We test the ranging sensors of small floor-cleaning robots, in our own rooms and in customers' halls, and we build our own test equipment. We need a floor-level positioning bench. It sets a mast with targets, and a turntable that holds the robot or its sensor head, to known places relative to each other, along and across. Today a technician shifts targets by hand against a tape, which is slow and hard to repeat.

Between tests the turntable must also shift, so that a robot can be loaded clear of the mast. Some tests put an upright reflector on the table instead of a robot. The robot needs 220 V and a data line at the table.

The bench plugs into our existing console through five leads with M20 plugs. The console holds the controller, two 220 V, 400 W servo drives and a 24 V, 2.8 A stepper drive. Metal that a 220 V fault could reach must be earthed.

A small machine shop will build it. It cannot mill anything longer than 1 m, and has 5,000 euros for tooling.

| Need | Target or limit |
|---|---|
| Volume | 20 a year |
| Cost without console | 8,000 euros |
| Floor space, including all movement | 4,200 x 1,600 mm |
| Mass | 110 kg |
| Floor unevenness | 6 mm |
| Mast axis to turntable axis | 400 to 2,700 mm |
| Powered travel | 1,600 mm along, 450 mm each way across |
| Speed | 500 mm/s along, 300 mm/s across |
| Turntable | 180° each way, 30°/s |
| Turntable shift between tests | 700 mm |
| Load | 1 kg on the mast, 10 kg on the table |
| Target height, set by hand | 350 to 1,400 mm |
| Specimen width | 170 to 320 mm |
| Repeatability of the mast at rest | 0.5 mm |

# The design

**What has to move, and how hard**

The mast with its 1 kg target needs two powered directions. I estimate 13 kg moving along the bench: mast, cross axis and saddle. A gentle 2 m/s² ramp then needs 13 × 2 = 26 N plus friction. The awkward load is the mast's height, because every start and stop tries to tip it.

I could fix the mast and drive the turntable instead. With a 10 kg specimen that is about 32 kg, so the ramp needs 64 N and every stop grows longer. I drive the mast. The turntable slides by hand on the same rails and is locked by a thumb screw. A third servo axis would add cost for a move made only between tests.

**A long frame that nobody can mill**

The frame is a ladder, 3,800 x 540 mm, of 30 x 60 slotted 6063-T6 profile laid flat, with seven cross beams. A welded frame of 60 x 30 x 3 steel tube would weigh 11.4 m × 3.96 kg/m = 45 kg against about 20 kg. That would take the bench from 102 to 127 kg, over the limit. It would also need machining after welding, at a length the shop cannot mill.

Two 16 mm shafts, 480 mm apart, guide both carriages. They are supported along their length; a free 16 mm shaft this long would sag about 60 mm under its own weight. The near rail is set straight first, and the far rail and the X module are aligned from it. Eight levelling feet adjust 2 mm down and 6 mm up.

Those feet stand only 450 mm apart. On them alone, with the mast 500 mm off centre, (93 × 9.81 × 0.225 − 20) / 1.59 = 117 N at the mast's top, 1.59 m up, would tip the bench sideways. So two flat steel bars, 930 x 80 x 8 mm, lie across under the frame as outriggers. After levelling, a screw at each end is turned down to the floor, 450 mm from the middle, and locked with a nut. Tipping then takes (102.4 × 9.81 × 0.45 − 20) / 1.59 = 272 N. One bar carrying the whole bench and both loads, (102.4 + 11) × 9.81 = 1,112 N, 0.18 m outside the frame, would see 200 N m, or 235 MPa. That is just where S235 starts to yield; a flat bar bends right through only at 1.5 times that, but the bars must become S355 to stay straight. The M6 screw 45 mm inside the frame's edge would see 200 / 0.045 = 4.4 kN, and its hammer nut and slot must be checked for that before release. The ends stand out at floor level, so the bars are painted yellow.

**One belt module, cut to two lengths**

A 20 mm ball screw of 20 mm lead would have to turn at 1,500 rpm for 500 mm/s. Over 1,700 mm whirling limits it to 15.1 × 17 / 1,700² × 10⁷ = 890 rpm. A toothed belt has no such limit.

Both axes use the same 40 x 42 mm extrusion, 2,070 and 1,270 mm long. Two hardened 6 mm rods are rolled into its flanks, and four grooved rollers run on them. Two rollers sit on eccentric bushes that take out the play. Making the modules in house serves the cost aim.

The 18-tooth pulley moves the belt 18 × 5 = 90 mm a turn. A 1.27 N m servo therefore gives 1.27 × 2π / 0.09 = 88 N, and its 3.8 N m peak gives 265 N. At 500 mm/s it turns at only 333 rpm. I leave out a gearbox to save cost. The price is a reflected inertia of 13 × 0.0143² = 0.0027 kg m², many times the rotor's, so the loop must be tuned softly and readings taken at rest. The belt is stretched to about 375 N, so its slack side stays tight at 265 N.

**Keeping the mast upright**

With the mast 500 mm off centre, about 4 kg makes 4 × 9.81 × 0.5 = 20 N m of roll. The X module's rods are 37.6 mm apart and would feel 520 N. The side shafts feel 41 N. So the cross module stands on the X carriage and on two risers with ball bushes, and shims match their heights.

The mast itself rides only on the Y carriage. Braking along the bench at 88 N gives 88 / 13 = 6.8 m/s². With 3 kg at 0.79 m and 1 kg at 1.4 m above the rods, that is 26 N m, or about 340 N along the axis of each of the four rollers.

The mast is 30 x 30 profile with a tapered brace at its foot, on four 88 mm pillars. Without the pillars the Y drag chain's ends would be 69 mm apart in height, and its 48 mm bend radius needs 96 mm.

**Turning 10 kg without lost steps**

A 320 mm specimen of 10 kg plus the disc has about 0.18 kg m². Reaching 30°/s in 0.1 s takes 0.18 × 5.2 = 0.9 N m. A bare 1 N m stepper has no margin for that, so a 30:1 planetary gearbox gives 10 N m rated. Motor, gearbox and bearing block stand in line, 54 + 66 + 52 = 172 mm, inside a 90 x 100 mm tube. That length sets the pedestal's height.

The C45 spindle runs in two 6005 bearings, 24 mm apart. A 10 kg load 160 mm off centre puts 15.7 / 0.024 = 650 N on each. The carriage plate is 8 mm steel: under 200 N it sags about 0.14 mm over 480 mm, and aluminium would sag three times as much.

Four acetal pegs slide on guides along slots in the disc and are clamped from below. The reflector's stand comes off with four screws to make room for a specimen.

**Cables and 220 V**

Three drag chains serve saddle, mast and table carriage. All five console leads end in a junction box beside the frame, where a wall parts 220 V from 24 V. The table carriage has a 220 V outlet and an RS-422 port. Earth lugs sit on the frame, junction box, table plate and side box.

**Twenty a year**

Nothing justifies a mould. Flat pieces are laser-cut 6061-T6 or steel, with threaded and countersunk holes made in jigs. Bars and profiles are sawn, round pieces turned, blocks milled. The arched nylon stand foot is printed from powder and the dish is spun. Tooling goes into the extrusion dies, the tool that rolls in the rods, and the spinning mandrel. Rails, bushes, rollers, motors, gearbox, chains and sockets are bought.

**Assembly and getting back in**

Frame and rails come first, then the X module, saddle, Y module and mast. The table drive is built aside. Its lock nut goes on from the gearbox side, because it cannot pass the circlip's lugs.

Saddle and stage plates cover the eccentric bushes. Re-setting the Y rollers means lifting off the mast; for the X rollers the Y module comes off too.

**Check against the brief**

- **Volume:** not shown. The processes suit 20 a year and none needs a mould, but the shop's hours per bench have to be added up.
- **Cost and tooling:** not costed. The hand-moved table, gearless drives and home-made modules serve the aim. Parts and labour have yet to be priced against 8,000 euros, and dies, tools and jigs against 5,000; release waits for both.
- **Floor space:** met, 3,800 x about 1,440 mm (limit 4,200 x 1,600), with the Y chain's loop at its furthest.
- **Mass:** to be checked. The bench as drawn is estimated at 102.4 kg with its outriggers, and the second Y rail must fit into the other 7.6 kg.
- **Floor:** met, 8 mm of adjustment for 6 mm.
- **Distance:** met, 362 to 3,012 mm (need 400 to 2,700).
- **Powered travel:** met, 1,860 mm along (need 1,600) and 500 mm each way across (need 450), or 450 mm with the longer Y carriage.
- **Speeds:** to be tested. The sums leave room: 26 N plus friction against 88 N rated.
- **Turntable:** missed. It turns 180° each way, but only the controller limits it; there is no hard stop, and the robot's cord needs slack for the turn. An overrun could tear that live cord, so the disc needs a swinging stop just past 180° each way; a fixed one would end the turn too early. Its lever has to fit the 15 mm between bearing block and disc, clear the home sensor and stand the 1 × 30 = 30 N m that the stepper can give through the gearbox. 30°/s is to be tested.
- **Turntable shift:** met, 790 mm by hand (need 700).
- **Loads:** to be tested. For 10 kg on the table, the sums above cover only the spindle bearings and the carriage plate, not the disc and its screws. For 1 kg on the mast, the holders' grip and the rollers are open. Sums for all of these must come before the test.
- **Target height:** met, 306 to 1,579 mm (need 350 to 1,400), but the range sensor and its amplifier block 645 to 777 mm where they sit. For a target there, both must first be loosened and slid 140 mm down the mast's slots; the gap then ends at 777 − 140 = 637 mm. Raising the lowest holder far also means lifting two leads aside.
- **Specimen width:** met, 146 to 358 mm (need 170 to 320).
- **Repeatability:** to be tested.
- **Console and table supply:** met, with five M20 sockets, an outlet and a data port.
- **Earthing:** missed. Only one long beam has a lug, and the others rely on anodised joints, which insulate. Every metal part that carries a servo motor or a 220 V cable needs its own lug, wired to the frame's lug, then a continuity test. The saddle's wire has to find a place in the X chain, where seven cables already take 29 of the 37 mm.

Three weak spots remain. A 100 N push at the mast's top makes 145 N m, or 1.9 kN on each of the four rollers, so the mast must not be used as a handle. Across the bench the rollers are 50 mm apart, and the same push puts 145 / 0.05 / 2 = 1.45 kN on each. People will grab it all the same and could bring it down, so the Y carriage needs a second rail beside the module and rollers farther apart along it, both spaced to suit the rollers' rating; 50 mm of travel each way can be spared for this, and it adds moving mass. Even then a hard pull, 272 N at the mast's top, can tip the whole bench sideways over its outriggers. The buyer has yet to say whether that is enough; if not, they must be longer and stronger. The X carriage's end wall is only 2 mm thick at one point where the rubber stop strikes it; its stress under that blow is still to be worked out, and the carriage lengthened if it fails. And the mast's sensor finds the table's distance from the reflector's post, so that reading must be taken before a specimen replaces the stand. Sliding the table afterwards to load a robot voids it, so the table needs a scale along its rail.

I have yet to put the wider and longer Y guide, table stop, table scale, earth wires and S355 outriggers into the model below; all five hold up its release.

design.py (build123d, millimetres) builds the pieces and their assembly, and ends with product, the parts list, where each made piece names the folder of its shop programs. Its other words: bodies: what moves as one, the first standing still; joins: how the copies of a body hold; joints: a tree, each at 0 in the pose drawn; stops: copies that meet at the end of a range; loops: pins that close a linkage; couples: gears, screws, belts and cables; cables: drawn only; order: each copy with the way it comes from, and how far; show: about six seconds of the product at work; carries: the load of its use; yearly: how many are made in a year; spec: the ratings, loads, sizes and flows of such a product; drives: what moves each axis; tools: tool points with their payload. Part 1 of 4:

FILE: design.py
"""Ranging test bench: a floor-level XY belt positioner with a mast, and a turntable on a carriage of its own."""
import functools
import math
from collections import defaultdict, namedtuple
from contextlib import contextmanager

from build123d import *


# ---------------------------------------------------------------- sizes

# Metric screws
PITCH = {3: 0.5, 4: 0.7, 5: 0.8, 6: 1, 8: 1.25, 12: 1.5, 20: 1.5}
TAP_DRILL = {3: 2.5, 4: 3.3, 5: 4.2, 6: 5, 8: 6.8, 12: 10.5, 20: 18.5}
CLEAR = {3: 3.4, 4: 4.5, 5: 5.5, 6: 6.6, 8: 9}
COUNTERBORE = {3: 6, 4: 7.5, 5: 9.5, 6: 11, 8: 14}
COUNTERSINK = {4: 9, 5: 11.2, 6: 13.4}  # ISO 10642
LEAD_IN, EDGE_BREAK, PANEL_PLAY, SENSOR_PITCH, WIDE_WASHER_D, WIDE_WASHER_T = 0.5, 0.3, 0.4, 1, 24, 2
WASHER_T, THIN_WASHER_T = 1.6, 1  # ISO 7089 M6 and M8, ISO 7093 M4 and M5

# Frame: 30-series profile, slot 8
FRAME_L, FRAME_W = 3800, 540
BEAM, BEAM_W, BEAM_R = 30, 60, 2
SLOT_W, SLOT_LIP, SLOT_ROOM, SLOT_SHOULDER, SLOT_DEPTH = 8.2, 2.2, 16.5, 5, 9
CAP_T = 3
CAP_PIN_D, CAP_PIN_L, DIAMOND_W, DIAMOND_LAND = TAP_DRILL[8] + 0.04, 8, 5, 1.2
PAD_D, PAD_T, PAD_STUD_L, PAD_H, PAD_X = 30, 5, 20, 12, (130, 1310, 2490, 3670)  # each foot levels from 2 down to 6 up
DECK = PAD_H + BEAM
BEAM_Z = PAD_H + BEAM / 2
END_BEAM_L, CROSS_BEAM_L, LONG_BEAM_L = FRAME_W - 2 * CAP_T, FRAME_W - 2 * BEAM_W, FRAME_L - 2 * BEAM_W
CROSS_FIRST, CROSS_PITCH, CROSS_COUNT = 200, 515, 7
CROSS_X = [CROSS_FIRST + k * CROSS_PITCH for k in range(CROSS_COUNT)]
CROSS_SLOT_X = [x + BEAM / 2 for x in CROSS_X]
OUTRIGGER_L, OUTRIGGER_W, OUTRIGGER_T, OUTRIGGER_R, OUTRIGGER_FOOT, OUTRIGGER_SCREW_L = 930, 80, 8, 20, 450, 25
OUTRIGGER_X = (CROSS_X[1], CROSS_X[4])  # clear of the cables that cross the floor
BRACKET_LEG, BRACKET_W, BRACKET_T, BRACKET_HOLE = 35, 28, 4, 20

# Side rails: SBR16 supported shaft, with SBR16UU and SBR16LUU open ball bushes
RAIL_Y = (FRAME_W - BEAM_W) / 2
SHAFT_D, SHAFT_H, RAIL_FOOT_W, RAIL_FOOT_T = 16, 25, 40, 5
STOP_D, STOP_T = 26, 10
RAIL_L = FRAME_L - 2 * STOP_T
RAIL_HOLE_X = range(90, RAIL_L, 150)
RAIL_SCREWS = [(x, BEAM / 2 * (-1) ** k) for k, x in enumerate(RAIL_HOLE_X[::2])]
BUSH_W, BUSH_H, BUSH_TOP = 45, 33, 20
SHORT_BUSH_L, LONG_BUSH_L = 45, 85
BUSH_Z = DECK + SHAFT_H + BUSH_TOP

# Belt module: x along it from the drive end, z up from its underside, the motor toward +y
MODULE_W, MODULE_H = 40, 42
X_BODY_L, Y_BODY_L = 2070, 1270
ROD_D, ROD_Y, ROD_Z = 6, 18.8, 34
OPEN_SEAT_W, LIP_BEAD_D = 6.2, 1.3  # the rod seats before their lips are rolled
CHANNEL_W, CHANNEL_Z = 27, 33
SIDE_SLOT_Z, SIDE_SLOT_LIP = 17, 1.8
PORT_Y, PORT_Z, DOWEL_D, DOWEL_L = 14.5, 8, 4, 12
AXIS_Z = 26
BELT_PITCH, BELT_W, BELT_BACK, PULLEY_TEETH = 5, 15, 1.7, 18  # HTD 5M
PULLEY_D, PULLEY_W, GROOVE_W, GROOVE_DEPTH = 27.5, 17, 3.2, 2.2
LEAD = BELT_PITCH * PULLEY_TEETH
BELT_Z = AXIS_Z + PULLEY_D / 2
HEAD_L, HEAD_W, HEAD_CORNER = 46, 44, 8
BADGE_L, BADGE_W, BADGE_DEPTH = 26, 10, 0.5
HEAD_POCKET_W, HEAD_POCKET_H, HEAD_POCKET_R, HEAD_POCKET_DEPTH = 19, 39, 5.5, 40
HEAD_SCREW_GRIP = 33
BEARING_BORE, BEARING_D, BEARING_W = 10, 22, 6  # 6900
AXLE_D, AXLE_SHOULDER, AXLE_DRIVE_END, FLAT_DEPTH, PULLEY_SCREWS = 12, 13.5, 36, 0.5, (-3.5, 3.5)
AXLE_END = AXLE_SHOULDER + BEARING_W
AXLE_FIT_D, JOURNAL_D = AXLE_D - 0.04, BEARING_BORE + 0.01
COVER_D, COVER_T, PLUG_D = 44, 3, 14
SPIGOT_D, SPIGOT_H, SPIGOT_BORE = 21.9, 2.4, 18.5  # leaves the shaft 0.2 of end float
BELL_L, BELL_W, BELL_R, BELL_FLANGE_T, BELL_BORE, BELL_FLOOR, BELL_SCREW_ROOM = 54, 38, 4, 8, 34, 3, 7
WINDOW_L, WINDOW_H, WINDOW_R, WINDOW_Z = 34, 16, 4, 21
COUPLING_D, COUPLING_L, COUPLING_HUB_L = 30, 30, 10
COUPLING_AT = AXLE_DRIVE_END - COUPLING_HUB_L  # each shaft fills its own hub, and neither enters the spider
COUPLING_HUBS = (COUPLING_HUB_L / 2, COUPLING_L - COUPLING_HUB_L / 2)
COUPLING_SLIT, COUPLING_SCREW_R, COUPLING_GRIP, COUPLING_TURN = 1, 11, 3.5, 130  # turned so, its screws face a window
BUFFER_D, BUFFER_T, BUFFER_Y, BUFFER_Z = 6, 6, 16, 45.5
FLANGE_W, FLANGE_R, FLANGE_T, PILOT_D, PILOT_H, FLANGE_PCD = 60, 5, 8, 50, 3, 70  # 60 mm servo flange
MOTOR_L, MOTOR_COVER_L, MOTOR_SHAFT_D, MOTOR_SHAFT_L = 123, 30, 14, 30
RATING_PLATE_W, RATING_PLATE_L, RATING_PLATE_T, RATING_PLATE_AT = 26, 24, 0.4, 24
MOTOR_PLUGS, MOTOR_PLUG_W, MOTOR_PLUG_L, MOTOR_PLUG_H = ((6, 76), (-6, 106)), 14, 20, 10
CARRIAGE_L, CARRIAGE_W, CARRIAGE_R, CARRIAGE_LOW, CARRIAGE_TOP = 80, 96, 3, 29, 56
OIL_PORT_D, OIL_PORT_Z = 10, 37
TUNNEL_W, TUNNEL_Z = 46, 43
ROLLER_D, ROLLER_ROOT, ROLLER_W, ROLLER_HUB_D, ROLLER_SEAL_D, ROLLER_X = 24, 22, 11, 12.5, 19, 25  # LFR50/8-6 track roller
ROLLER_Y = ROD_Y + (ROD_D + ROLLER_ROOT) / 2
ROLLER_ROOM_D, ROLLER_SEAT_Z = 26, ROD_Z + ROLLER_W / 2 + WASHER_T
ECCENTRIC, ECCENTRIC_D, ECCENTRIC_L, ECCENTRIC_HEAD_D, ECCENTRIC_HEAD_T, ECCENTRIC_LOCK_Z = 0.5, 12, 10, 18, 4, 47
ECCENTRIC_FIT_D, ECCENTRIC_SLOT_W, ECCENTRIC_SLOT_DEPTH = ECCENTRIC_D - 0.04, 2, 1.5
ECCENTRIC_SINK = 4.5  # leaves a seat 0.4 longer than the bush, so that the roller's screw clamps the carriage
TENSION_ROOM_W, TENSION_ROOM_Z, TENSION_Y, TENSION_Z, TENSION_GAP = 26.2, 50, 3, 46, 2  # the gap is set between 0 and 4
ANCHOR_L, ANCHOR_H, ANCHOR_SCREW_Y = 10, 8, 9
CLAMP_W, CLAMP_T, CLAMP_GROOVES, CLAMP_SCREW_PITCH = 24, 6, 7, (15, 19)
CLAMP_L = CLAMP_GROOVES * BELT_PITCH
BELT_BLOCK_L, BELT_BLOCK_W, BELT_BLOCK_T, BELT_BLOCK_FLANGE, BELT_BLOCK_RIDGE = 26, 26, 8.3, 4.5, 13
FOOT_L, FOOT_W, FOOT_H, FOOT_BASE_T, FOOT_WALL, FOOT_BEVEL, FOOT_SCREW_X, FOOT_HOLE_Y = 52, 19, 23, 5, 4, 20, 11, 11.5
NUT_BAR_W, NUT_BAR_T = 7, 4  # as long as a foot, so that its ends show where its threads lie
SWITCH_L, SWITCH_H, SWITCH_T, SWITCH_SPOT, SWITCH_SCREWS = 30, 8, 14, 10, [(-1, 0), (9, 0)]  # it senses upward, 10 ahead of its middle
VANE_T, VANE_H, VANE_REACH, VANE_GAP, VANE_SCREW_X, VANE_SCREW_Z = 1, 18, 23.5, 1.7, 7, 35
VANE_Z = SIDE_SLOT_Z + SWITCH_H / 2 + VANE_GAP

# X axis, saddle and Y axis
X_START, SADDLE_X, X_RANGE = 133, 828, (-560, 1300)  # the buffers stand 29 beyond each end
END_STOP_X, END_STOP_Y, END_STOP_LEG, END_STOP_T, END_STOP_W, END_STOP_LEAN = 176, 41, 50, 8, 28, 20
END_STOP_SCREWS = [(CROSS_SLOT_X[0] - END_STOP_X, y) for y in (6.5, 18.5)]
STOP_BUFFER_D, STOP_BUFFER_L, STOP_BUFFER_STUD, STOP_BUFFER_AT = 20, 15, 10, (-3, 39)
X_FEET = {-1: CROSS_SLOT_X[:4], 1: [CROSS_SLOT_X[0] - BEAM, *CROSS_SLOT_X[1:4]]}  # the first far foot leaves room for a limit switch
Y_START, Y_RANGE = -595, (-500, 500)
LIMIT_AHEAD, HOME_INSIDE = 26, 42  # from 500 mm/s, X stops in 24 at rated force with 10 ms of delay
CLIP_Y, CLIP_W, CLIP_WALL, CLIP_ROOM, CLIP_PAD_H = -392, 10, 1, (6.4, 12.6), 21
CLIP_MIDDLE = CLIP_WALL + CLIP_ROOM[0] / 2
PLUG_CLIP_Y, LEAD_CLIPS = -530, (-350, 120, 400, 540)
PLATE_T, PLATE_R = 6, 4
SADDLE_Z = DECK + CARRIAGE_TOP + PLATE_T
RISER_FROM, RISER_TO, RISER_W, RISER_R = -83, 42, 56, 2
SHIM_T = 1  # picked at assembly, so that the bushes put no load on the X rollers
RISER_T = SADDLE_Z - BUSH_Z - SHIM_T

# Drag chains: 18 x 37 inside, R48
LINK_PITCH, LINK_W, LINK_H, LINK_ROOM_W, LINK_ROOM_H, LINK_BEND, LINK_EAR_R, LINK_PIN_D = 33, 48, 23, 37, 18, 42, 9.5, 7
CHAIN_R, CHAIN_Y, Y_CHAIN_X = 48, -74, -74
LINK_BAR_L, CHAIN_SCREW_AT, CHAIN_SCREW_Y = 18, 23, 11
STRIP_W, STRIP_T = 45, 5
COMB_L, COMB_W, COMB_PITCH = 6, 5, 9
CHAIN_Z = DECK + STRIP_T + LINK_H / 2
X_CHAIN_FIXED, X_CHAIN_MOVING, X_CHAIN_LINKS = 1105, -133, 35
Y_CHAIN_FIXED, Y_CHAIN_MOVING, Y_CHAIN_LINKS = 93, 105, 28
TABLE_CHAIN_START, TABLE_RUN_LINKS, TABLE_CHAIN_MOVING, TABLE_CHAIN_LINKS = 1215, 58, 130, 26
TABLE_CHAIN_FIXED = TABLE_CHAIN_START + TABLE_RUN_LINKS * LINK_PITCH
X_STRIP, TABLE_STRIP, Y_STRIP, Y_STRIP_SCREW = (200, 1140), (1210, 3720), (45, 500), 54
STANDOFF_D = 8
STANDOFF_L = CHAIN_Z + 2 * CHAIN_R - LINK_H / 2 - SADDLE_Z
GUIDE_D, GUIDE_L, GUIDE_Y = 9, 22, CHAIN_Y - 31
DUCT, DUCT_WALL, DUCT_END, DUCT_REACH, CROSS_DUCT = 20, 1.2, 25, -60, (-40, 180)
DUCT_Y = -RAIL_Y + (BUSH_W + DUCT) / 2 + 1
DUCT_WINDOW_X, DUCT_WINDOW_L = 1095, 70
LUG_L, LUG_T, LUG_BARREL_D, TOOTHED_WASHER_T = 18, 0.8, 4.4, 0.6
CONTACT_WASHER_T = 1.2  # NFE 25-511 L 5
SHEET_T, SHEET_R = 2, 2

# Junction box, outside the far beam: x and y from its middle, the mains room toward +x
JUNCTION_L, JUNCTION_W, JUNCTION_H, JUNCTION_R = 210, 80, 38, 5
JUNCTION_WALL, JUNCTION_END, JUNCTION_ROOM_R, PARTITION_X, LID_INSET = 5, 10, 10, 40, 6
JUNCTION_X, JUNCTION_GAP, JUNCTION_Z = 948, 45, 4
JUNCTION_ROOMS = [(JUNCTION_END - JUNCTION_L / 2, PARTITION_X - JUNCTION_WALL / 2), (PARTITION_X + JUNCTION_WALL / 2, JUNCTION_L / 2 - JUNCTION_END)]
HANGER_FOOT, HANGER_ARM, HANGER_T, HANGER_H, HANGER_FOOT_SCREWS, HANGER_ARM_SCREWS = 50, 80, 5, 28, (22, 40), (59, 73)
SOCKET_D, SOCKET_BACK, SOCKET_Z, SOCKET_FIRST, SOCKET_PITCH, SOCKET_Y = 20, 18, 21, -72, 45, 15
ENTRY_L, ENTRY_H, ENTRY_T, ENTRY_GRIP, ENTRY_Z = 208, 22, 17, 5, 13
ENTRY_SLOTS, ENTRY_SLOT_W, ENTRY_SLOT_DEPTH = [(-25, 120), (65, 40)], 10, 9  # middle and length, one for each room
# Each cable's place in the entry frame, and its diameter
ENTRIES = {"earth": (80, 2.5), "outlet": (70, 6), "x power": (60, 6), "y power": (50, 6), "x encoder": (30, 6), "y encoder": (20, 6),
           "table signal": (10, 5), "y switch 0": (0, 3), "y switch 1": (-10, 3), "y switch 2": (-20, 3), "mast supply": (-30, 4),
           "mast signal": (-40, 4), "stepper": (-50, 5), "x switch 2": (-60, 3), "x switch 1": (-70, 3), "x switch 0": (-80, 3)}
TERMINALS_L, TERMINALS_W, TERMINALS_H, TERMINALS_GRIP, TERMINALS_PITCH, TERMINALS_AT = 100, 18, 24, 7, 80, (-35, -11)
JUNCTION_EARTH, FRAME_EARTH_X = (84, -14), 1085

# Mast: x and y from its axis
MAST_L = 1330
PILLAR_D, PILLAR_L, PILLAR_PITCH = 10, 88, 62
STAGE_Z = SADDLE_Z + CARRIAGE_TOP
MAST_Z = STAGE_Z + PILLAR_L + 2 * PLATE_T
MAST_PLATE_L, MAST_PLATE_W = 100, 104
BRACE_L, BRACE_W, BRACE_FOOT, BRACE_TIP, BRACE_SCREWS, BRACE_GRIP = 390, 28, 20, 6, (60, 230), 4
TARGET_L, TARGET_SCREWS = 430, (40, 390)
HOLDER_Z = (330, 960, 1410, 1540)
HOLDER_H, HOLDER_LEG, HOLDER_T = 22, 40, 5
SLOT_NUT_W, SLOT_NUT_T, SLOT_NUT_PITCH = 12, 4, 12
PIN_D, PIN_L, PIN_STUD_L, PIN_ROOT_L = 16, 18, 18, 8
PIN_FLATS, PIN_FLAT_L = 13, 10  # for a spanner
AMPLIFIER_Z, AMPLIFIER_H, AMPLIFIER_W, AMPLIFIER_T = 680, 48, 30, 18
RANGER_Z, RANGER_Y, RANGER_D, RANGER_L, RANGER_NOSE_D, RANGER_NOSE_L = 740, 42, 50, 30, 20, 14
RANGER_PLATE_H, RANGER_SCREW = 50, 14

# Table carriage and turntable: x and y from the spindle
TABLE_X, TABLE_RANGE = 3180, (-690, 100)
TABLE_PLATE_L, TABLE_PLATE_W, TABLE_PLATE_T, TABLE_PLATE_X, TABLE_BUSH_PITCH = 360, 560, 8, -60, 224
TABLE_PLATE_BREAK = 0.5  # wide enough for the powder to cover the rim
TABLE_RISER_T = 25
RISER_DOWEL_X, DOWEL_PRESS = 14, 0.02
TABLE_Z = BUSH_Z + TABLE_RISER_T + TABLE_PLATE_T
LOCK_W, LOCK_H, LOCK_T, LOCK_GAP, LOCK_SCREW_PITCH, LOCK_SCREW_L, JAW_PLAY = 48, 55, 20, 20, 28, 25, 0.05
LOCK_DROP = TABLE_RISER_T + BUSH_TOP
DOG_D, DOG_L, DOG_FLOOR, DOG_Y = 20, 40, 8, 100
PEDESTAL_L, PEDESTAL_W, PEDESTAL_H, PEDESTAL_WALL, PEDESTAL_R = 90, 100, 168, 3, 4
TIE_D, TIE_PITCH = 10, (70, 80)
BLOCK_FLANGE_T, BLOCK_STEP_T, BLOCK_W, BLOCK_R, BLOCK_H, BLOCK_PLAY = 8, 3, 62, 6, 52, 0.4
BLOCK_Z = TABLE_Z + PEDESTAL_H + BLOCK_FLANGE_T
TIE_L = PEDESTAL_H - BLOCK_STEP_T - 0.5  # short, so that the screws squeeze the tube
SPINDLE_D, MAIN_BEARING_D, MAIN_BEARING_W, SPACER_L = 25, 47, 12, 12  # 6005
BEARING_STACK = 2 * MAIN_BEARING_W + SPACER_L
SPINDLE_FIT_D, INNER_SPACER, OUTER_SPACER = SPINDLE_D + 0.01, (30, 25.2), (46.8, 42)
SPINDLE_L, SPINDLE_NECK_D, SPINDLE_NECK_L, SPINDLE_FLANGE_D, SPINDLE_FLANGE_T, SPINDLE_PILOT_D, SPINDLE_PILOT_H = 48, 30, 7, 54, 8, 24, 4
SPINDLE_PCD, LOCK_NUT_PITCH, LOCK_NUT_T, KEY_W, KEYWAY_TO = 40, 1.5, 7, 5, 9.3  # KM5 nut, DIN 6885 key
RETAINER_W, RETAINER_T, RETAINER_BORE, RETAINER_PITCH, HOME_Y, HOME_L, HOME_GAP = 60, 3, 42, 46, 39, 40, 1
CIRCLIP_BORE, CIRCLIP_LUG, CIRCLIP_T, CIRCLIP_GROOVE_D, CIRCLIP_GROOVE_W = 41, 6.4, 1.75, 49.5, 1.85  # DIN 472
NUT_SPACER_L = 4  # keeps the lock nut clear of the circlip's lugs
GEARBOX_L, GEARBOX_RATIO, STEPPER_W, STEPPER_L, STEPPER_FLANGE_T, STEPPER_PILOT_D, STEPPER_PITCH = 66, 30, 57, 54, 5, 38.1, 47.14  # NEMA 23
STEPPER_PLUG_AT, STEPPER_SHAFT_D, STEPPER_SHAFT_L, STEPPER_FLAT_L = 36, 8, 21, 18
DISC_D, DISC_T = 420, 6
DISC_Z = BLOCK_Z + SPINDLE_NECK_L + SPINDLE_FLANGE_T
PEG_D, PEG_L, PEG_R, PEG_ANGLE = 28, 42, 135, -12
PEG_GUIDE_L, PEG_GUIDE_W, PEG_GUIDE_T, PEG_GUIDE_R, PEG_GUIDE_GRIP = 134, 26, 12, 133, 6
PEG_SLOT_L, PEG_SLOT_R = 112, 140  # the pegs take specimens of 146 to 358 across
PEG_GUIDE_SCREWS = [(-58, 0), (49, -8), (49, 8)]
STAND_R, STAND_H, STAND_LEG_W, STAND_SCREW_R, STAND_SCREW_GRIP, STAND_SOCKET, STAND_ARCH = 170, 50, 30, 152, 6, 16, 24
STAND_ANGLE = PEG_ANGLE + 45
POST_PLAY, SLEEVE_D, SLEEVE_PLAY = 0.3, 16, 0.5
DISC_SPRING_D, DISC_SPRING_BORE, DISC_SPRING_T, DISC_SPRING_FREE, DISC_SPRING_FITTED = 31.5, 16.3, 1.25, 2.15, 1.7  # DIN 2093 B 31.5, 1.4 kN
SLEEVE_L = STAND_H - STAND_SOCKET - STAND_ARCH + DISC_SPRING_FITTED
POST_W, POST_L, DISH_AT = 25, 650, 620
DISH_D, DISH_DEPTH, DISH_T, DISH_R, DISH_FLARE = 265, 36, 1.5, 12, 10
DISH_WASHER_D, DISH_WASHER_T = 125, 3
BOX_L, BOX_W, BOX_H, BOX_SEAM, BOX_AT = 130, 105, 96, 0.4, (-108, -205)
OUTLET_W, OUTLET_T, OUTLET_PITCH, OUTLET_BODY, OUTLET_DEPTH = 86, 8, 60.3, 44, 22  # 86-type outlet
OUTLET_COVER_H, OUTLET_COVER_WALL, OUTLET_CORD_Y, OUTLET_CORD_DROP, OUTLET_EARTHS = 25, 2, 14, 19, [(-16, 16), (-10, 16)]
OUTLET_CUT, BOX_PILLAR_L = OUTLET_BODY + 2, BOX_H - SHEET_T
PORT_D, PORT_H, PORT_Y_AT = 12, 50, -32  # M12 data socket
BOARD_L, BOARD_W, BOARD_T, BOARD_R, BOARD_INSET, BOARD_LIFT, BOARD_X = 80, 48, 1.6, 2, 4.5, 10, -4
CABLE_HOLE_D, GROMMET_BORE, GROMMET_LIP, CHAIN_DROP, CHAIN_DROP_D, CHAIN_DROP_BORE = 16, 13.4, 1.5, (64, CHAIN_Y), 32, 28
TABLE_CLIP_AT, TABLE_CLIP_ANGLE = (-8, -122), 45
MOTOR_DROP, HOME_DROP, SIGNAL_DROP, GLAND_AT = (27, -27), (27, 27), (BOX_AT[0] + 54, BOX_AT[1] - 12), (BOX_AT[0] + 51, BOX_AT[1] + OUTLET_CORD_Y)
EARTH_AT, BOX_EARTH = (BOX_AT[0] + 30, BOX_AT[1] + 38), (35, 45)


# ---------------------------------------------------------------- hole patterns

Holes = namedtuple("Holes", "plane points d depth tap sink bore ream", defaults=(False, 0, None, False))
UP, DOWN, EAST, WEST, NORTH, SOUTH = (0, 0, 1), (0, 0, -1), (1, 0, 0), (-1, 0, 0), (0, 1, 0), (0, -1, 0)


def facing(normal, x=0, y=0, z=0):
    """The face through (x, y, z) that looks along normal; its own x is the piece's x, or y on a face across x."""
    return Plane((x, y, z), x_dir=NORTH if normal[0] else EAST, z_dir=normal)


def grid(dx, dy, x=0, y=0):
    return [(x + i * dx / 2, y + j * dy / 2) for i, j in ((-1, -1), (1, -1), (1, 1), (-1, 1))]


def polar(radius, angle):
    return radius * math.cos(math.radians(angle)), radius * math.sin(math.radians(angle))


def ring(radius, start=45):
    return [polar(radius, start + 90 * k) for k in range(4)]


def pair_x(half, x=0, y=0):
    return [(x - half, y), (x + half, y)]


def pair_y(half, x=0, y=0):
    return [(x, y - half), (x, y + half)]


def flipped(points):
    """The same places, seen from below."""
    return [(x, -y) for x, y in points]


def clear(plane, points, size, depth):
    return Holes(plane, points, CLEAR[size], depth)


def sunk(plane, points, size, depth):
    return Holes(plane, points, CLEAR[size], depth, sink=COUNTERSINK[size])


def bored(plane, points, size, depth, grip):
    return Holes(plane, points, CLEAR[size], depth, bore=(COUNTERBORE[size], depth - grip))


def tapped(plane, points, size, depth):
    return Holes(plane, points, size, depth, tap="through")


def blind(plane, points, size, depth):
    return Holes(plane, points, size, depth, tap="blind")


def tap_drill_depth(size, depth):
    return depth + 3 * PITCH[size]


CENTRE = [(0, 0)]
FLANGE_SCREWS = ring(FLANGE_PCD / 2)
COVER_SCREWS = grid(26, 26)
CARRIAGE_SCREWS = grid(18, 60)
VANE_SCREWS = pair_y(VANE_SCREW_X, VANE_SCREW_Z - VANE_Z)
PILLAR_PLACES = grid(PILLAR_PITCH, PILLAR_PITCH)
SHORT_BUSH_SCREWS, LONG_BUSH_SCREWS = grid(30, 32), grid(60, 32)
FOOT_SCREWS = pair_x(MODULE_W / 2 + FOOT_HOLE_Y)
X_STANDOFFS = pair_y(CHAIN_SCREW_Y, X_CHAIN_MOVING + CHAIN_SCREW_AT, CHAIN_Y)
TABLE_STANDOFFS = pair_y(CHAIN_SCREW_Y, TABLE_CHAIN_MOVING - CHAIN_SCREW_AT, CHAIN_Y)
ARM_CHAIN_SCREWS = pair_x(CHAIN_SCREW_Y, Y_CHAIN_X, Y_CHAIN_MOVING - CHAIN_SCREW_AT)
ARM_SCREWS = [(-42, 44), (-22, 44)]
MAST_BRACKET_SCREWS = [(-BEAM / 2 - BRACKET_HOLE, 0), (0, BEAM / 2 + BRACKET_HOLE)]
BRACE_FOOT_SCREW = [(0, -(BEAM + BRACE_FOOT) / 2)]
HOLDER_SCREWS = pair_x(SLOT_NUT_PITCH / 2)
TABLE_BUSHES = grid(TABLE_BUSH_PITCH, 2 * RAIL_Y, TABLE_PLATE_X)
TABLE_BUSH_SCREWS = [(x + u, y + v) for x, y in TABLE_BUSHES for u, v in SHORT_BUSH_SCREWS]
LOCK_SCREWS = pair_y(LOCK_SCREW_PITCH / 2, TABLE_PLATE_X, RAIL_Y)
TIE_PLACES = grid(*TIE_PITCH)
DOGS = [(X_START + X_BODY_L + HEAD_L + DOG_D / 2 - TABLE_RANGE[0] - TABLE_X, 0), (CROSS_SLOT_X[-1] - DOG_D - TABLE_RANGE[1] - TABLE_X, DOG_Y)]
CABLE_DROPS = [MOTOR_DROP, HOME_DROP, SIGNAL_DROP]
BOX_PILLARS = pair_y(OUTLET_PITCH / 2, *BOX_AT)
BOARD_SCREWS = grid(BOARD_L - 2 * BOARD_INSET, BOARD_W - 2 * BOARD_INSET)
BOARD_PLACES = [(BOX_AT[0] + BOARD_X + x, BOX_AT[1] + y) for x, y in BOARD_SCREWS]
RETAINER_SCREWS = grid(RETAINER_PITCH, RETAINER_PITCH)
SPINDLE_SCREWS = ring(SPINDLE_PCD / 2)
GUIDE_SCREWS = [p for x, y in PEG_GUIDE_SCREWS for p in ring(math.hypot(PEG_GUIDE_R + x, y), PEG_ANGLE + math.degrees(math.atan2(y, PEG_GUIDE_R + x)))]
RISER_DOWELS = [(x + RISER_DOWEL_X, y) for x, y in TABLE_BUSHES]
JUNCTION_POSTS = (LID_INSET - JUNCTION_L / 2, PARTITION_X, JUNCTION_L / 2 - LID_INSET)
LID_SCREWS = [p for x in JUNCTION_POSTS for p in pair_y(JUNCTION_W / 2 - LID_INSET, x)]
ENTRY_SCREWS = [(x, 0) for x in JUNCTION_POSTS]
TERMINALS_SCREWS = pair_x(TERMINALS_PITCH / 2, *TERMINALS_AT)
ENTRY_FACE = facing(SOUTH, y=-JUNCTION_W / 2, z=ENTRY_Z)
SOCKET_FACES = {name: facing(NORTH, SOCKET_FIRST + k * SOCKET_PITCH, JUNCTION_W / 2, SOCKET_Z)
                for k, name in enumerate(("Stepper socket", "Control socket", "Encoder socket", "Motor socket"))}
SOCKET_FACES["Table socket"] = facing(EAST, JUNCTION_L / 2, SOCKET_Y, SOCKET_Z)


def body_holes(length):
    ends = facing(WEST), facing(EAST, length)
    return [h for end, up in zip(ends, (-1, 1)) for h in (
        blind(end, pair_x(PORT_Y, y=up * PORT_Z), 4, 14),
        Holes(end, pair_x(PORT_Y, y=up * AXIS_Z), DOWEL_D, DOWEL_L / 2, ream=True))]


def strip_holes(span, screws, anchor):
    top = facing(UP, -span[0], z=STRIP_T)
    return [sunk(top, [(x, 0) for x in screws], 4, STRIP_T), tapped(top, pair_y(CHAIN_SCREW_Y, anchor), 4, STRIP_T)]


def pillar_holes(length, size):
    return [blind(facing(DOWN), CENTRE, size, 3 * size), blind(facing(UP, z=length), CENTRE, size, 3 * size)]


X_STRIP_HOLES = strip_holes(X_STRIP, CROSS_SLOT_X[:2], X_CHAIN_FIXED + CHAIN_SCREW_AT)
TABLE_STRIP_HOLES = strip_holes(TABLE_STRIP, CROSS_SLOT_X[2:], TABLE_CHAIN_START + LINK_PITCH - CHAIN_SCREW_AT)
Y_STRIP_HOLES = strip_holes(Y_STRIP, (Y_STRIP_SCREW, RAIL_Y), Y_CHAIN_FIXED - CHAIN_SCREW_AT)
LONG_BEAM_HOLES = [clear(facing(DOWN, -FRAME_L / 2, BEAM / 2, -BEAM / 2), [(x, 0) for x in PAD_X], 6, BEAM / 2)]
OUTRIGGER_HOLES = [sunk(facing(DOWN), pair_x(RAIL_Y - BEAM / 2), 6, OUTRIGGER_T),
                   tapped(facing(UP, z=OUTRIGGER_T), pair_x(OUTRIGGER_FOOT), 8, OUTRIGGER_T)]
MAST_HOLES = [blind(facing(DOWN), CENTRE, 8, 22)]
STOP_HOLES = [sunk(facing(UP, z=STOP_T), CENTRE, 6, STOP_T)]
FOOT_HOLES = [clear(facing(SOUTH), pair_x(FOOT_SCREW_X, y=SIDE_SLOT_Z), 4, FOOT_WALL),
              clear(facing(DOWN, y=FOOT_HOLE_Y), CENTRE, 5, FOOT_BASE_T)]
NUT_BAR_HOLES = [tapped(facing(UP, z=NUT_BAR_T), pair_x(FOOT_SCREW_X), 4, NUT_BAR_T)]
END_STOP_HOLES = [clear(facing(DOWN), flipped(END_STOP_SCREWS), 5, END_STOP_T), tapped(facing(WEST), flipped([STOP_BUFFER_AT]), 6, END_STOP_T)]
HANGER_HOLES = [clear(facing(SOUTH), [(x, 0) for x in HANGER_FOOT_SCREWS], 5, HANGER_T), clear(facing(WEST), [(y, 0) for y in HANGER_ARM_SCREWS], 5, HANGER_T)]
JUNCTION_TOP_HOLES = [blind(facing(UP, z=JUNCTION_H), LID_SCREWS, 4, 10)]
JUNCTION_FLOOR_HOLES = [tapped(facing(DOWN), flipped(TERMINALS_SCREWS), 3, JUNCTION_WALL), tapped(facing(DOWN), flipped([JUNCTION_EARTH]), 5, JUNCTION_WALL)]
JUNCTION_WALL_HOLES = [blind(ENTRY_FACE, ENTRY_SCREWS, 4, 9),
                       *[tapped(face, CENTRE, SOCKET_D, JUNCTION_END if face.z_dir.X else JUNCTION_WALL + 1) for face in SOCKET_FACES.values()],
                       *[tapped(facing(way, way[0] * JUNCTION_L / 2, -JUNCTION_W / 2 - JUNCTION_GAP, BEAM_Z - JUNCTION_Z),
                                [(y, 0) for y in HANGER_ARM_SCREWS], 5, JUNCTION_END + 1) for way in (EAST, WEST)]]
PULLEY_HOLES = [tapped(facing(EAST, PULLEY_D / 2), [(0, z) for z in PULLEY_SCREWS], 4, (PULLEY_D - AXLE_D) / 2 + 1)]
HEAD_SIDE_HOLES = [blind(facing(way, z=way[2] * HEAD_W / 2), COVER_SCREWS, 3, 7) for way in (UP, DOWN)]
HEAD_SCREW_HOLES = bored(facing(WEST, -HEAD_L / 2, AXIS_Z - PORT_Z), pair_y(PORT_Y), 4, HEAD_L, HEAD_SCREW_GRIP)
HEAD_DOWEL_HOLES = Holes(facing(EAST, HEAD_L / 2), pair_y(PORT_Y), DOWEL_D + 0.1, DOWEL_L / 2 + 1)
COVER_HOLES = [clear(facing(UP, z=COVER_T), COVER_SCREWS, 3, COVER_T)]
BELL_HOLES = [Holes(facing(UP, z=BELL_L), COVER_SCREWS, CLEAR[3], BELL_L, bore=(BELL_SCREW_ROOM, BELL_L - BELL_FLOOR)),
              tapped(facing(UP, z=BELL_L), FLANGE_SCREWS, 5, BELL_FLANGE_T)]
CARRIAGE_HOLES = [blind(facing(UP, z=CARRIAGE_TOP), CARRIAGE_SCREWS, 5, 12),
                  sunk(facing(UP, z=CARRIAGE_TOP), pair_y(ANCHOR_SCREW_Y), 4, CARRIAGE_TOP - TENSION_ROOM_Z),
                  tapped(facing(UP, z=CARRIAGE_TOP), pair_x(ROLLER_X, y=-ROLLER_Y), 8, CARRIAGE_TOP - ROLLER_SEAT_Z),
                  Holes(facing(UP, z=CARRIAGE_TOP), pair_x(ROLLER_X, -ECCENTRIC, ROLLER_Y), ECCENTRIC_D, CARRIAGE_TOP - ROLLER_SEAT_Z,
                        bore=(ECCENTRIC_HEAD_D + 1, ECCENTRIC_SINK), ream=True)]
ECCENTRIC_LOCK_HOLES = tapped(facing(NORTH, y=CARRIAGE_W / 2, z=ECCENTRIC_LOCK_Z), pair_x(ROLLER_X, -ECCENTRIC), 4, 10)
CARRIAGE_SIDE_HOLES = [ECCENTRIC_LOCK_HOLES, Holes(facing(NORTH, y=CARRIAGE_W / 2, z=OIL_PORT_Z), CENTRE, OIL_PORT_D, (CARRIAGE_W - TUNNEL_W) / 2),
                       blind(facing(SOUTH, y=-CARRIAGE_W / 2, z=VANE_SCREW_Z), pair_x(VANE_SCREW_X), 4, 9)]
ECCENTRIC_HOLES = [tapped(facing(UP, ECCENTRIC, z=ECCENTRIC_HEAD_T), CENTRE, 8, ECCENTRIC_L + ECCENTRIC_HEAD_T)]
ANCHOR_HOLES = [tapped(facing(UP, z=ANCHOR_H), pair_y(ANCHOR_SCREW_Y), 4, ANCHOR_H),
                tapped(facing(EAST, ANCHOR_L / 2, z=ANCHOR_H / 2), pair_x(TENSION_Y), 4, ANCHOR_L)]
BELT_BLOCK_HOLES = [clear(facing(UP, z=BELT_BLOCK_T), grid(*CLAMP_SCREW_PITCH), 3, BELT_BLOCK_T),
                    clear(facing(EAST, BELT_BLOCK_L / 2, TENSION_Y, TENSION_Z - BELT_Z - BELT_BACK), CENTRE, 4, BELT_BLOCK_L)]
CLAMP_HOLES = [Holes(facing(UP, z=CLAMP_T), grid(*CLAMP_SCREW_PITCH), 3, CLAMP_T, tap="through", bore=(CLEAR[3], GROOVE_DEPTH))]
PLATE_TOP = facing(UP, z=PLATE_T)
SADDLE_HOLES = [sunk(PLATE_TOP, CARRIAGE_SCREWS, 5, PLATE_T), tapped(PLATE_TOP, FOOT_SCREWS, 5, PLATE_T),
                tapped(PLATE_TOP, [(Y_CHAIN_X, Y_STRIP_SCREW)], 4, PLATE_T), clear(PLATE_TOP, X_STANDOFFS, 4, PLATE_T)]
RISER_HOLES = [bored(facing(UP, z=RISER_T), LONG_BUSH_SCREWS, 5, RISER_T, 10), tapped(facing(UP, z=RISER_T), FOOT_SCREWS, 5, RISER_T),
               tapped(facing(UP, z=RISER_T), [(Y_CHAIN_X, 0)], 4, RISER_T)]
STAGE_HOLES = [sunk(PLATE_TOP, [(y, x) for x, y in CARRIAGE_SCREWS], 5, PLATE_T), sunk(facing(DOWN), PILLAR_PLACES, 5, PLATE_T)]
MAST_PLATE_HOLES = [sunk(PLATE_TOP, PILLAR_PLACES, 5, PLATE_T), clear(PLATE_TOP, CENTRE, 8, PLATE_T), clear(PLATE_TOP, BRACE_FOOT_SCREW, 5, PLATE_T),
                    tapped(PLATE_TOP, MAST_BRACKET_SCREWS, 6, PLATE_T), tapped(PLATE_TOP, ARM_SCREWS, 4, PLATE_T)]
ARM_HOLES = [clear(PLATE_TOP, ARM_SCREWS, 4, PLATE_T), tapped(PLATE_TOP, ARM_CHAIN_SCREWS, 4, PLATE_T)]
BRACE_HOLES = [bored(facing(NORTH, y=BRACE_FOOT), [(x, 0) for x in BRACE_SCREWS], 5, BRACE_FOOT, BRACE_GRIP),
               blind(facing(WEST, y=BRACE_FOOT / 2), CENTRE, 5, 12)]
SLOT_NUT_HOLES = [tapped(facing(UP, z=SLOT_NUT_T), HOLDER_SCREWS, 4, SLOT_NUT_T)]
HOLDER_HOLES = [clear(facing(DOWN), HOLDER_SCREWS, 4, HOLDER_T), clear(facing(SOUTH, y=-BEAM / 2, z=RANGER_Y - BEAM / 2), CENTRE, 8, HOLDER_T)]
TABLE_TOP = facing(UP, z=TABLE_PLATE_T)
TABLE_PLATE_HOLES = [sunk(TABLE_TOP, TABLE_BUSH_SCREWS + TABLE_BUSHES + LOCK_SCREWS, 5, TABLE_PLATE_T), clear(TABLE_TOP, TIE_PLACES, 5, TABLE_PLATE_T),
                     clear(TABLE_TOP, TABLE_STANDOFFS + BOX_PILLARS, 4, TABLE_PLATE_T), tapped(TABLE_TOP, DOGS, 6, TABLE_PLATE_T),
                     tapped(TABLE_TOP, BOARD_PLACES, 3, TABLE_PLATE_T), tapped(TABLE_TOP, [EARTH_AT], 5, TABLE_PLATE_T),
                     tapped(TABLE_TOP, [GLAND_AT], 12, TABLE_PLATE_T), tapped(TABLE_TOP, [TABLE_CLIP_AT], 4, TABLE_PLATE_T),
                     Holes(TABLE_TOP, RISER_DOWELS, DOWEL_D + 0.1, TABLE_PLATE_T)]
TABLE_RISER_TOP = facing(UP, z=TABLE_RISER_T)
TABLE_RISER_HOLES = [clear(TABLE_RISER_TOP, SHORT_BUSH_SCREWS, 5, TABLE_RISER_T), blind(TABLE_RISER_TOP, CENTRE, 5, 14),
                     Holes(TABLE_RISER_TOP, [(RISER_DOWEL_X, 0)], DOWEL_D - DOWEL_PRESS, DOWEL_L / 2, ream=True)]
LOCK_HOLES = [blind(facing(NORTH, z=LOCK_T / 2), pair_x(LOCK_SCREW_PITCH / 2), 5, 14),
              *[tapped(facing(way, way[0] * LOCK_W / 2, -LOCK_DROP, LOCK_T / 2), CENTRE, 6, (LOCK_W - LOCK_GAP) / 2 + 1) for way in (EAST, WEST)]]
BLOCK_TOP_HOLES = [sunk(facing(UP), TIE_PLACES, 5, BLOCK_FLANGE_T + BLOCK_STEP_T), blind(facing(UP), RETAINER_SCREWS, 4, 9),
                   tapped(facing(UP), [(0, HOME_Y)], 8, BLOCK_FLANGE_T + BLOCK_STEP_T)]
BLOCK_FOOT_HOLES = [blind(facing(DOWN, z=-BLOCK_H), FLANGE_SCREWS, 5, 10)]
SPINDLE_HOLES = [tapped(facing(UP, z=SPINDLE_NECK_L + SPINDLE_FLANGE_T), SPINDLE_SCREWS, 5, SPINDLE_FLANGE_T)]
DISC_TOP = facing(UP, z=DISC_T)
DISC_HOLES = [sunk(DISC_TOP, SPINDLE_SCREWS, 5, DISC_T), tapped(DISC_TOP, GUIDE_SCREWS, 3, DISC_T),
              tapped(DISC_TOP, ring(STAND_SCREW_R, STAND_ANGLE) + [(0, HOME_Y)], 5, DISC_T)]
PEG_GUIDE_HOLES = [bored(facing(UP, z=PEG_GUIDE_T), PEG_GUIDE_SCREWS, 3, PEG_GUIDE_T, PEG_GUIDE_GRIP)]
PEG_HOLES = [blind(facing(DOWN), CENTRE, 6, 18)]
POST_HOLES = [blind(facing(DOWN), CENTRE, 8, 20), clear(facing(EAST, POST_W / 2, z=DISH_AT), CENTRE, 8, POST_W)]


def cut_holes(*patterns):
    """Drills, taps, countersinks and counterbores the part that is being built."""
    for h in patterns:
        steps = [(h.d, h.depth)] + [h.bore] * bool(h.bore)
        if h.tap == "blind":
            steps.append((TAP_DRILL[h.d], tap_drill_depth(h.d, h.depth)))
        with Locations(*[h.plane.location * Pos(x, y) for x, y in h.points]):
            for d, depth in steps:
                Cylinder(d / 2, depth, align=HANGING, mode=Mode.SUBTRACT)
            if h.sink:
                Cone(h.d / 2, h.sink / 2, (h.sink - h.d) / 2, align=HANGING, mode=Mode.SUBTRACT)


STANDING = (Align.CENTER, Align.CENTER, Align.MIN)
HANGING = (Align.CENTER, Align.CENTER, Align.MAX)


def half_section(*corners):
    """The half section of a round piece about z, from (diameter, z) corners."""
    with BuildSketch(Plane.XZ) as section:
        with BuildLine():
            Polyline(*[(d / 2, z) for d, z in corners], close=True)
        make_face()
    return section.sketch


def rounded_outline(corners, radius):
    with BuildSketch() as outline:
        Polygon(*corners, align=None)
        fillet(outline.vertices(), radius)
    return outline.sketch


# ---------------------------------------------------------------- frame

@functools.cache
def slotted_section(cells):
    """30-series profile of one or two cells: T-slots, core bores for M8, corner voids."""
    top, root = BEAM / 2, SLOT_ROOM / 2 - SLOT_DEPTH + SLOT_SHOULDER
    flank = [(root, top - SLOT_DEPTH), (SLOT_ROOM / 2, top - SLOT_SHOULDER), (SLOT_ROOM / 2, top - SLOT_LIP), (SLOT_W / 2, top - SLOT_LIP), (SLOT_W / 2, top)]
    with BuildSketch() as section:
        RectangleRounded(cells * BEAM, BEAM, BEAM_R)
        for cell in range(cells):
            with Locations(((cell - (cells - 1) / 2) * BEAM, 0)):
                Circle(TAP_DRILL[8] / 2, mode=Mode.SUBTRACT)
                for angle in [0, 180] + [90] * (cell == 0) + [270] * (cell == cells - 1):
                    Polygon(*flank, *[(-x, y) for x, y in flank[::-1]], align=None, rotation=angle, mode=Mode.SUBTRACT)
        with Locations(*grid(cells * BEAM - 6.8, BEAM - 6.8)):
            Circle(1.6, mode=Mode.SUBTRACT)
        if cells == 2:
            side = [(4.75, -12.8), (4.75, -9.2), (9, -5), (9, 5), (4.75, 9.2), (4.75, 12.8)]
            Polygon(*side, *[(-x, -y) for x, y in side], align=None, mode=Mode.SUBTRACT)
    return section.sketch


def beam(length, *holes):
    with BuildPart() as part:
        extrude(Plane.YZ * slotted_section(2), length / 2, both=True)
        cut_holes(*holes)
    return part.part


def make_long_beam():
    """The studs of the levelling feet run up into its inner core bore."""
    return beam(LONG_BEAM_L, *LONG_BEAM_HOLES)


def make_end_beam():
    return beam(END_BEAM_L)


def make_cross_beam():
    return beam(CROSS_BEAM_L)


def outrigger_outline():
    return rounded_outline(grid(OUTRIGGER_L, OUTRIGGER_W), OUTRIGGER_R)


def make_outrigger():
    """A flat bar across under the frame that keeps the bench from tipping; its edges are broken before it is painted."""
    return plate(outrigger_outline(), OUTRIGGER_T, OUTRIGGER_HOLES)


def make_shaft_stop():
    with BuildPart() as part:
        Cylinder(STOP_D / 2, STOP_T, align=STANDING)
        chamfer(part.edges().filter_by(GeomType.CIRCLE), LEAD_IN)
        cut_holes(*STOP_HOLES)
    return part.part


def strip(span, holes):
    """The flat bar on which a drag chain lies."""
    with BuildPart() as part:
        Box(span[1] - span[0], STRIP_W, STRIP_T, align=(Align.MIN, Align.CENTER, Align.MIN))
        cut_holes(*holes)
    return part.part


def make_x_strip():
    return strip(X_STRIP, X_STRIP_HOLES)


def make_y_strip():
    return strip(Y_STRIP, Y_STRIP_HOLES)


def make_table_strip():
    return strip(TABLE_STRIP, TABLE_STRIP_HOLES)


def round_bar(d, length, *holes):
    with BuildPart() as part:
        Cylinder(d / 2, length, align=STANDING)
        chamfer(part.edges().filter_by(GeomType.CIRCLE), LEAD_IN)
        cut_holes(*holes)
    return part.part


def make_guide_sleeve():
    return round_bar(GUIDE_D, GUIDE_L, clear(facing(DOWN), CENTRE, 5, GUIDE_L))


def make_end_stop():
    """An angle whose upright leans in over a module foot; its buffer stops X before the chain runs out."""
    lean = END_STOP_LEG * math.tan(math.radians(END_STOP_LEAN))
    with BuildPart() as part:
        with BuildSketch(Plane.YZ):
            Polygon((0, 0), (END_STOP_W, 0), (END_STOP_W - lean, END_STOP_LEG), (-lean, END_STOP_LEG), align=None)
        extrude(amount=END_STOP_LEG)
        with Locations((END_STOP_T, 0, END_STOP_T)):
            Box(END_STOP_LEG, 2 * END_STOP_W, END_STOP_LEG, align=(Align.MIN, Align.CENTER, Align.MIN), mode=Mode.SUBTRACT)
        cut_holes(*END_STOP_HOLES)
    return part.part


def make_stop_post():
    return round_bar(DOG_D, DOG_L, bored(facing(UP, z=DOG_L), CENTRE, 6, DOG_L, DOG_FLOOR))


def make_chain_standoff():
    return round_bar(STANDOFF_D, STANDOFF_L, *pillar_holes(STANDOFF_L, 4))


def angle_section(along_x, along_y, thickness=SHEET_T, radius=SHEET_R):
    """Folded sheet with its outer corner at the origin."""
    with BuildSketch() as section:
        Polygon((0, 0), (along_x, 0), (along_x, thickness), (thickness, thickness), (thickness, along_y), (0, along_y), align=None)
        fillet(section.vertices().sort_by_distance((thickness, thickness, 0))[0], radius)
        fillet(section.vertices().sort_by_distance((0, 0, 0))[0], radius + thickness)
    return section.sketch

def entry_slots(play=0):
    with BuildSketch() as slots:
        for x, length in ENTRY_SLOTS:
            with Locations((x, 0)):
                SlotOverall(length - play, ENTRY_SLOT_W - play)
    return slots.sketch


def make_junction_box():
    """Two closed rooms, one for 220 V and one for 24 V, with sockets in the outer walls and the cables' entry toward the frame."""
    with BuildPart() as part:
        with BuildSketch():
            RectangleRounded(JUNCTION_L, JUNCTION_W, JUNCTION_R)
        extrude(amount=JUNCTION_H)
        with BuildSketch(Plane.XY.offset(JUNCTION_WALL)):
            for start, end in JUNCTION_ROOMS:
                with Locations(((start + end) / 2, 0)):
                    RectangleRounded(end - start, JUNCTION_W - 2 * JUNCTION_WALL, JUNCTION_ROOM_R)
        extrude(amount=JUNCTION_H, mode=Mode.SUBTRACT)
        extrude(ENTRY_FACE * entry_slots(), -ENTRY_SLOT_DEPTH, mode=Mode.SUBTRACT)
        cut_holes(*JUNCTION_TOP_HOLES, *JUNCTION_FLOOR_HOLES, *JUNCTION_WALL_HOLES)
    return part.part


def junction_lid_outline():
    with BuildSketch() as outline:
        RectangleRounded(JUNCTION_L, JUNCTION_W, JUNCTION_R)
        with Locations(*LID_SCREWS):
            Circle(CLEAR[4] / 2, mode=Mode.SUBTRACT)
    return outline.sketch


def make_junction_lid():
    return plate(junction_lid_outline(), SHEET_T)


def make_box_hanger():
    """An angle that holds the junction box off the beam, so that the cables can dive under it."""
    with BuildPart() as part:
        with BuildSketch():
            Rectangle(HANGER_FOOT, HANGER_T, align=Align.MIN)
            Rectangle(HANGER_T, HANGER_ARM, align=Align.MIN)
        extrude(amount=HANGER_H / 2, both=True)
        cut_holes(*HANGER_HOLES)
    return part.part


# ---------------------------------------------------------------- belt modules

@functools.cache
def module_section():
    """Belt channel on top, belt return inside, a rod seat and a nut slot in each flank, screw and dowel ports."""
    with BuildSketch() as section:
        RectangleRounded(MODULE_W, MODULE_H, 1.5, align=(Align.CENTER, Align.MIN))
        with Locations((0, CHANNEL_Z)):
            RectangleRounded(CHANNEL_W, MODULE_H, 0.5, align=(Align.CENTER, Align.MIN), mode=Mode.SUBTRACT)
        with Locations((0, CHANNEL_Z / 2)):
            RectangleRounded(21, CHANNEL_Z - 6, 2, mode=Mode.SUBTRACT)
        with Locations(*pair_x(ROD_Y, y=ROD_Z)):
            Circle(ROD_D / 2, mode=Mode.SUBTRACT)
        with Locations(*pair_x(MODULE_W / 2, y=SIDE_SLOT_Z)):
            Rectangle(2 * SIDE_SLOT_LIP, CLEAR[4], mode=Mode.SUBTRACT)
        with Locations(*pair_x(MODULE_W / 2 - SIDE_SLOT_LIP - 2.4, y=SIDE_SLOT_Z)):
            Rectangle(4.8, 7.6, mode=Mode.SUBTRACT)  # takes DIN 557 M4 square nuts
        with Locations(*pair_x(PORT_Y, y=PORT_Z), *pair_x(PORT_Y, y=AXIS_Z)):
            Circle(TAP_DRILL[4] / 2, mode=Mode.SUBTRACT)
    return section.sketch


def extruded_section():
    """As it leaves the die: the seats are open to take the rods from the side, and each lip has a bead to be rolled down."""
    with BuildSketch() as section:
        add(module_section())
        with Locations(*pair_x(MODULE_W / 2, y=ROD_Z)):
            SlotCenterToCenter(MODULE_W - 2 * ROD_Y, OPEN_SEAT_W, mode=Mode.SUBTRACT)
        with Locations(*grid(MODULE_W, OPEN_SEAT_W + LIP_BEAD_D, y=ROD_Z)):
            Circle(LIP_BEAD_D / 2)
    return section.sketch


def module_body(length, section=module_section):
    with BuildPart() as part:
        extrude(Plane.YZ * section(), length)
        cut_holes(*body_holes(length))
    return part.part


def make_x_body():
    return module_body(X_BODY_L)


def make_y_body():
    return module_body(Y_BODY_L)


def guide_rod(length):
    with BuildPart() as part:
        with BuildSketch(Plane.YZ):
            Circle(ROD_D / 2)
        extrude(amount=length)
    return part.part


def make_x_rod():
    return guide_rod(X_BODY_L)


def make_y_rod():
    return guide_rod(Y_BODY_L)


def foot_section():
    with BuildSketch() as section:
        Polygon((0, 0), (FOOT_W, 0), (FOOT_W, FOOT_BASE_T), (FOOT_WALL, FOOT_BASE_T), (FOOT_WALL, FOOT_H), (0, FOOT_H), align=None)
        fillet(section.vertices(), 1)
    return section.sketch


def make_module_foot():
    with BuildPart() as part:
        extrude(Plane.YZ * foot_section(), FOOT_L / 2, both=True)
        with BuildSketch(Plane.XZ):
            Trapezoid(FOOT_L, FOOT_H, 90 - FOOT_BEVEL, align=(Align.CENTER, Align.MIN))
        extrude(amount=-FOOT_W, mode=Mode.INTERSECT)
        cut_holes(*FOOT_HOLES)
    return part.part


def nut_bar_outline():
    return rounded_outline(grid(FOOT_L, NUT_BAR_W), 1)


def make_nut_bar():
    return plate(nut_bar_outline(), NUT_BAR_T, NUT_BAR_HOLES)


def head_outline():
    with BuildSketch() as outline:
        Rectangle(HEAD_L, HEAD_L)
        chamfer(outline.vertices().group_by(Axis.X)[0], HEAD_CORNER)
    return outline.sketch


def make_pulley_head():
    """z is the pulley's axis; the face toward +x seats on the module."""
    with BuildPart() as part:
        extrude(head_outline(), HEAD_W / 2, both=True)
        Hole(BEARING_D / 2)
        chamfer(part.edges().filter_by(GeomType.CIRCLE), LEAD_IN)
        with BuildSketch(facing(EAST, HEAD_L / 2)):
            RectangleRounded(HEAD_POCKET_H, HEAD_POCKET_W, HEAD_POCKET_R)
        extrude(amount=-HEAD_POCKET_DEPTH, mode=Mode.SUBTRACT)
        with BuildSketch(facing(WEST, -HEAD_L / 2)):
            SlotOverall(BADGE_L, BADGE_W, rotation=90)
        extrude(amount=-BADGE_DEPTH, mode=Mode.SUBTRACT)
        cut_holes(*HEAD_SIDE_HOLES, HEAD_SCREW_HOLES, HEAD_DOWEL_HOLES)
    return part.part


def pulley_section():
    with BuildSketch() as section:
        Circle(PULLEY_D / 2)
        with PolarLocations(PULLEY_D / 2, PULLEY_TEETH):
            SlotOverall(2 * GROOVE_DEPTH, GROOVE_W, mode=Mode.SUBTRACT)
    return section.sketch


def make_pulley():
    with BuildPart() as part:
        extrude(pulley_section(), PULLEY_W / 2, both=True)
        Hole(AXLE_D / 2)
        chamfer(part.edges().filter_by(GeomType.CIRCLE).filter_by(lambda e: abs(e.radius - AXLE_D / 2) < 0.01), LEAD_IN)
        cut_holes(*PULLEY_HOLES)
    return part.part


def axle_end(end):
    """One journal and its shoulder, from the end inward."""
    return [(JOURNAL_D - 2 * LEAD_IN, end), (JOURNAL_D, end - LEAD_IN), (JOURNAL_D, AXLE_SHOULDER), (AXLE_FIT_D - 2 * EDGE_BREAK, AXLE_SHOULDER),
            (AXLE_FIT_D, AXLE_SHOULDER - EDGE_BREAK)]


PULLEY_FLAT = (AXLE_D / 2 - FLAT_DEPTH, 0, 14)  # height, middle, length


def axle(end, *flats):
    with BuildPart() as part:
        revolve(half_section((0, end), *axle_end(end), *[(d, -z) for d, z in axle_end(AXLE_END)[::-1]], (0, -AXLE_END)), Axis.Z)
        for height, z, length in flats:
            with Locations((height, 0, z)):
                Box(2, AXLE_D, length, align=(Align.MIN, Align.CENTER, Align.CENTER), mode=Mode.SUBTRACT)
    return part.part


def make_drive_shaft():
    return axle(AXLE_DRIVE_END, PULLEY_FLAT)


def make_idler_shaft():
    return axle(AXLE_END, PULLEY_FLAT)


def make_bearing_cover():
    with BuildPart() as part:
        Cylinder(COVER_D / 2, COVER_T, align=STANDING)
        chamfer(part.edges().sort_by(Axis.Z)[-1], LEAD_IN)
        Cylinder(SPIGOT_D / 2, SPIGOT_H, align=HANGING)
        cut_holes(Holes(facing(DOWN, z=-SPIGOT_H), CENTRE, PLUG_D, COVER_T + SPIGOT_H, bore=(SPIGOT_BORE, SPIGOT_H)), *COVER_HOLES)
    return part.part


def make_bell_housing():
    with BuildPart() as part:
        with BuildSketch():
            RectangleRounded(BELL_W, BELL_W, BELL_R)
        extrude(amount=BELL_L)
        with BuildSketch(Plane.XY.offset(BELL_L)):
            RectangleRounded(FLANGE_W, FLANGE_W, FLANGE_R)
        extrude(amount=-BELL_FLANGE_T)
        Cylinder(SPIGOT_D / 2, SPIGOT_H, align=HANGING)
        top = facing(UP, z=BELL_L)
        cut_holes(Holes(top, CENTRE, SPIGOT_BORE, BELL_L + SPIGOT_H, bore=(BELL_BORE, BELL_L - BELL_FLOOR)),
                  Holes(top, CENTRE, PILOT_D, PILOT_H + LEAD_IN, sink=PILOT_D + 2 * LEAD_IN), *BELL_HOLES)
        with BuildSketch(facing(EAST, z=WINDOW_Z)):
            RectangleRounded(WINDOW_H, WINDOW_L, WINDOW_R)
        extrude(amount=BELL_W, both=True, mode=Mode.SUBTRACT)
    return part.part
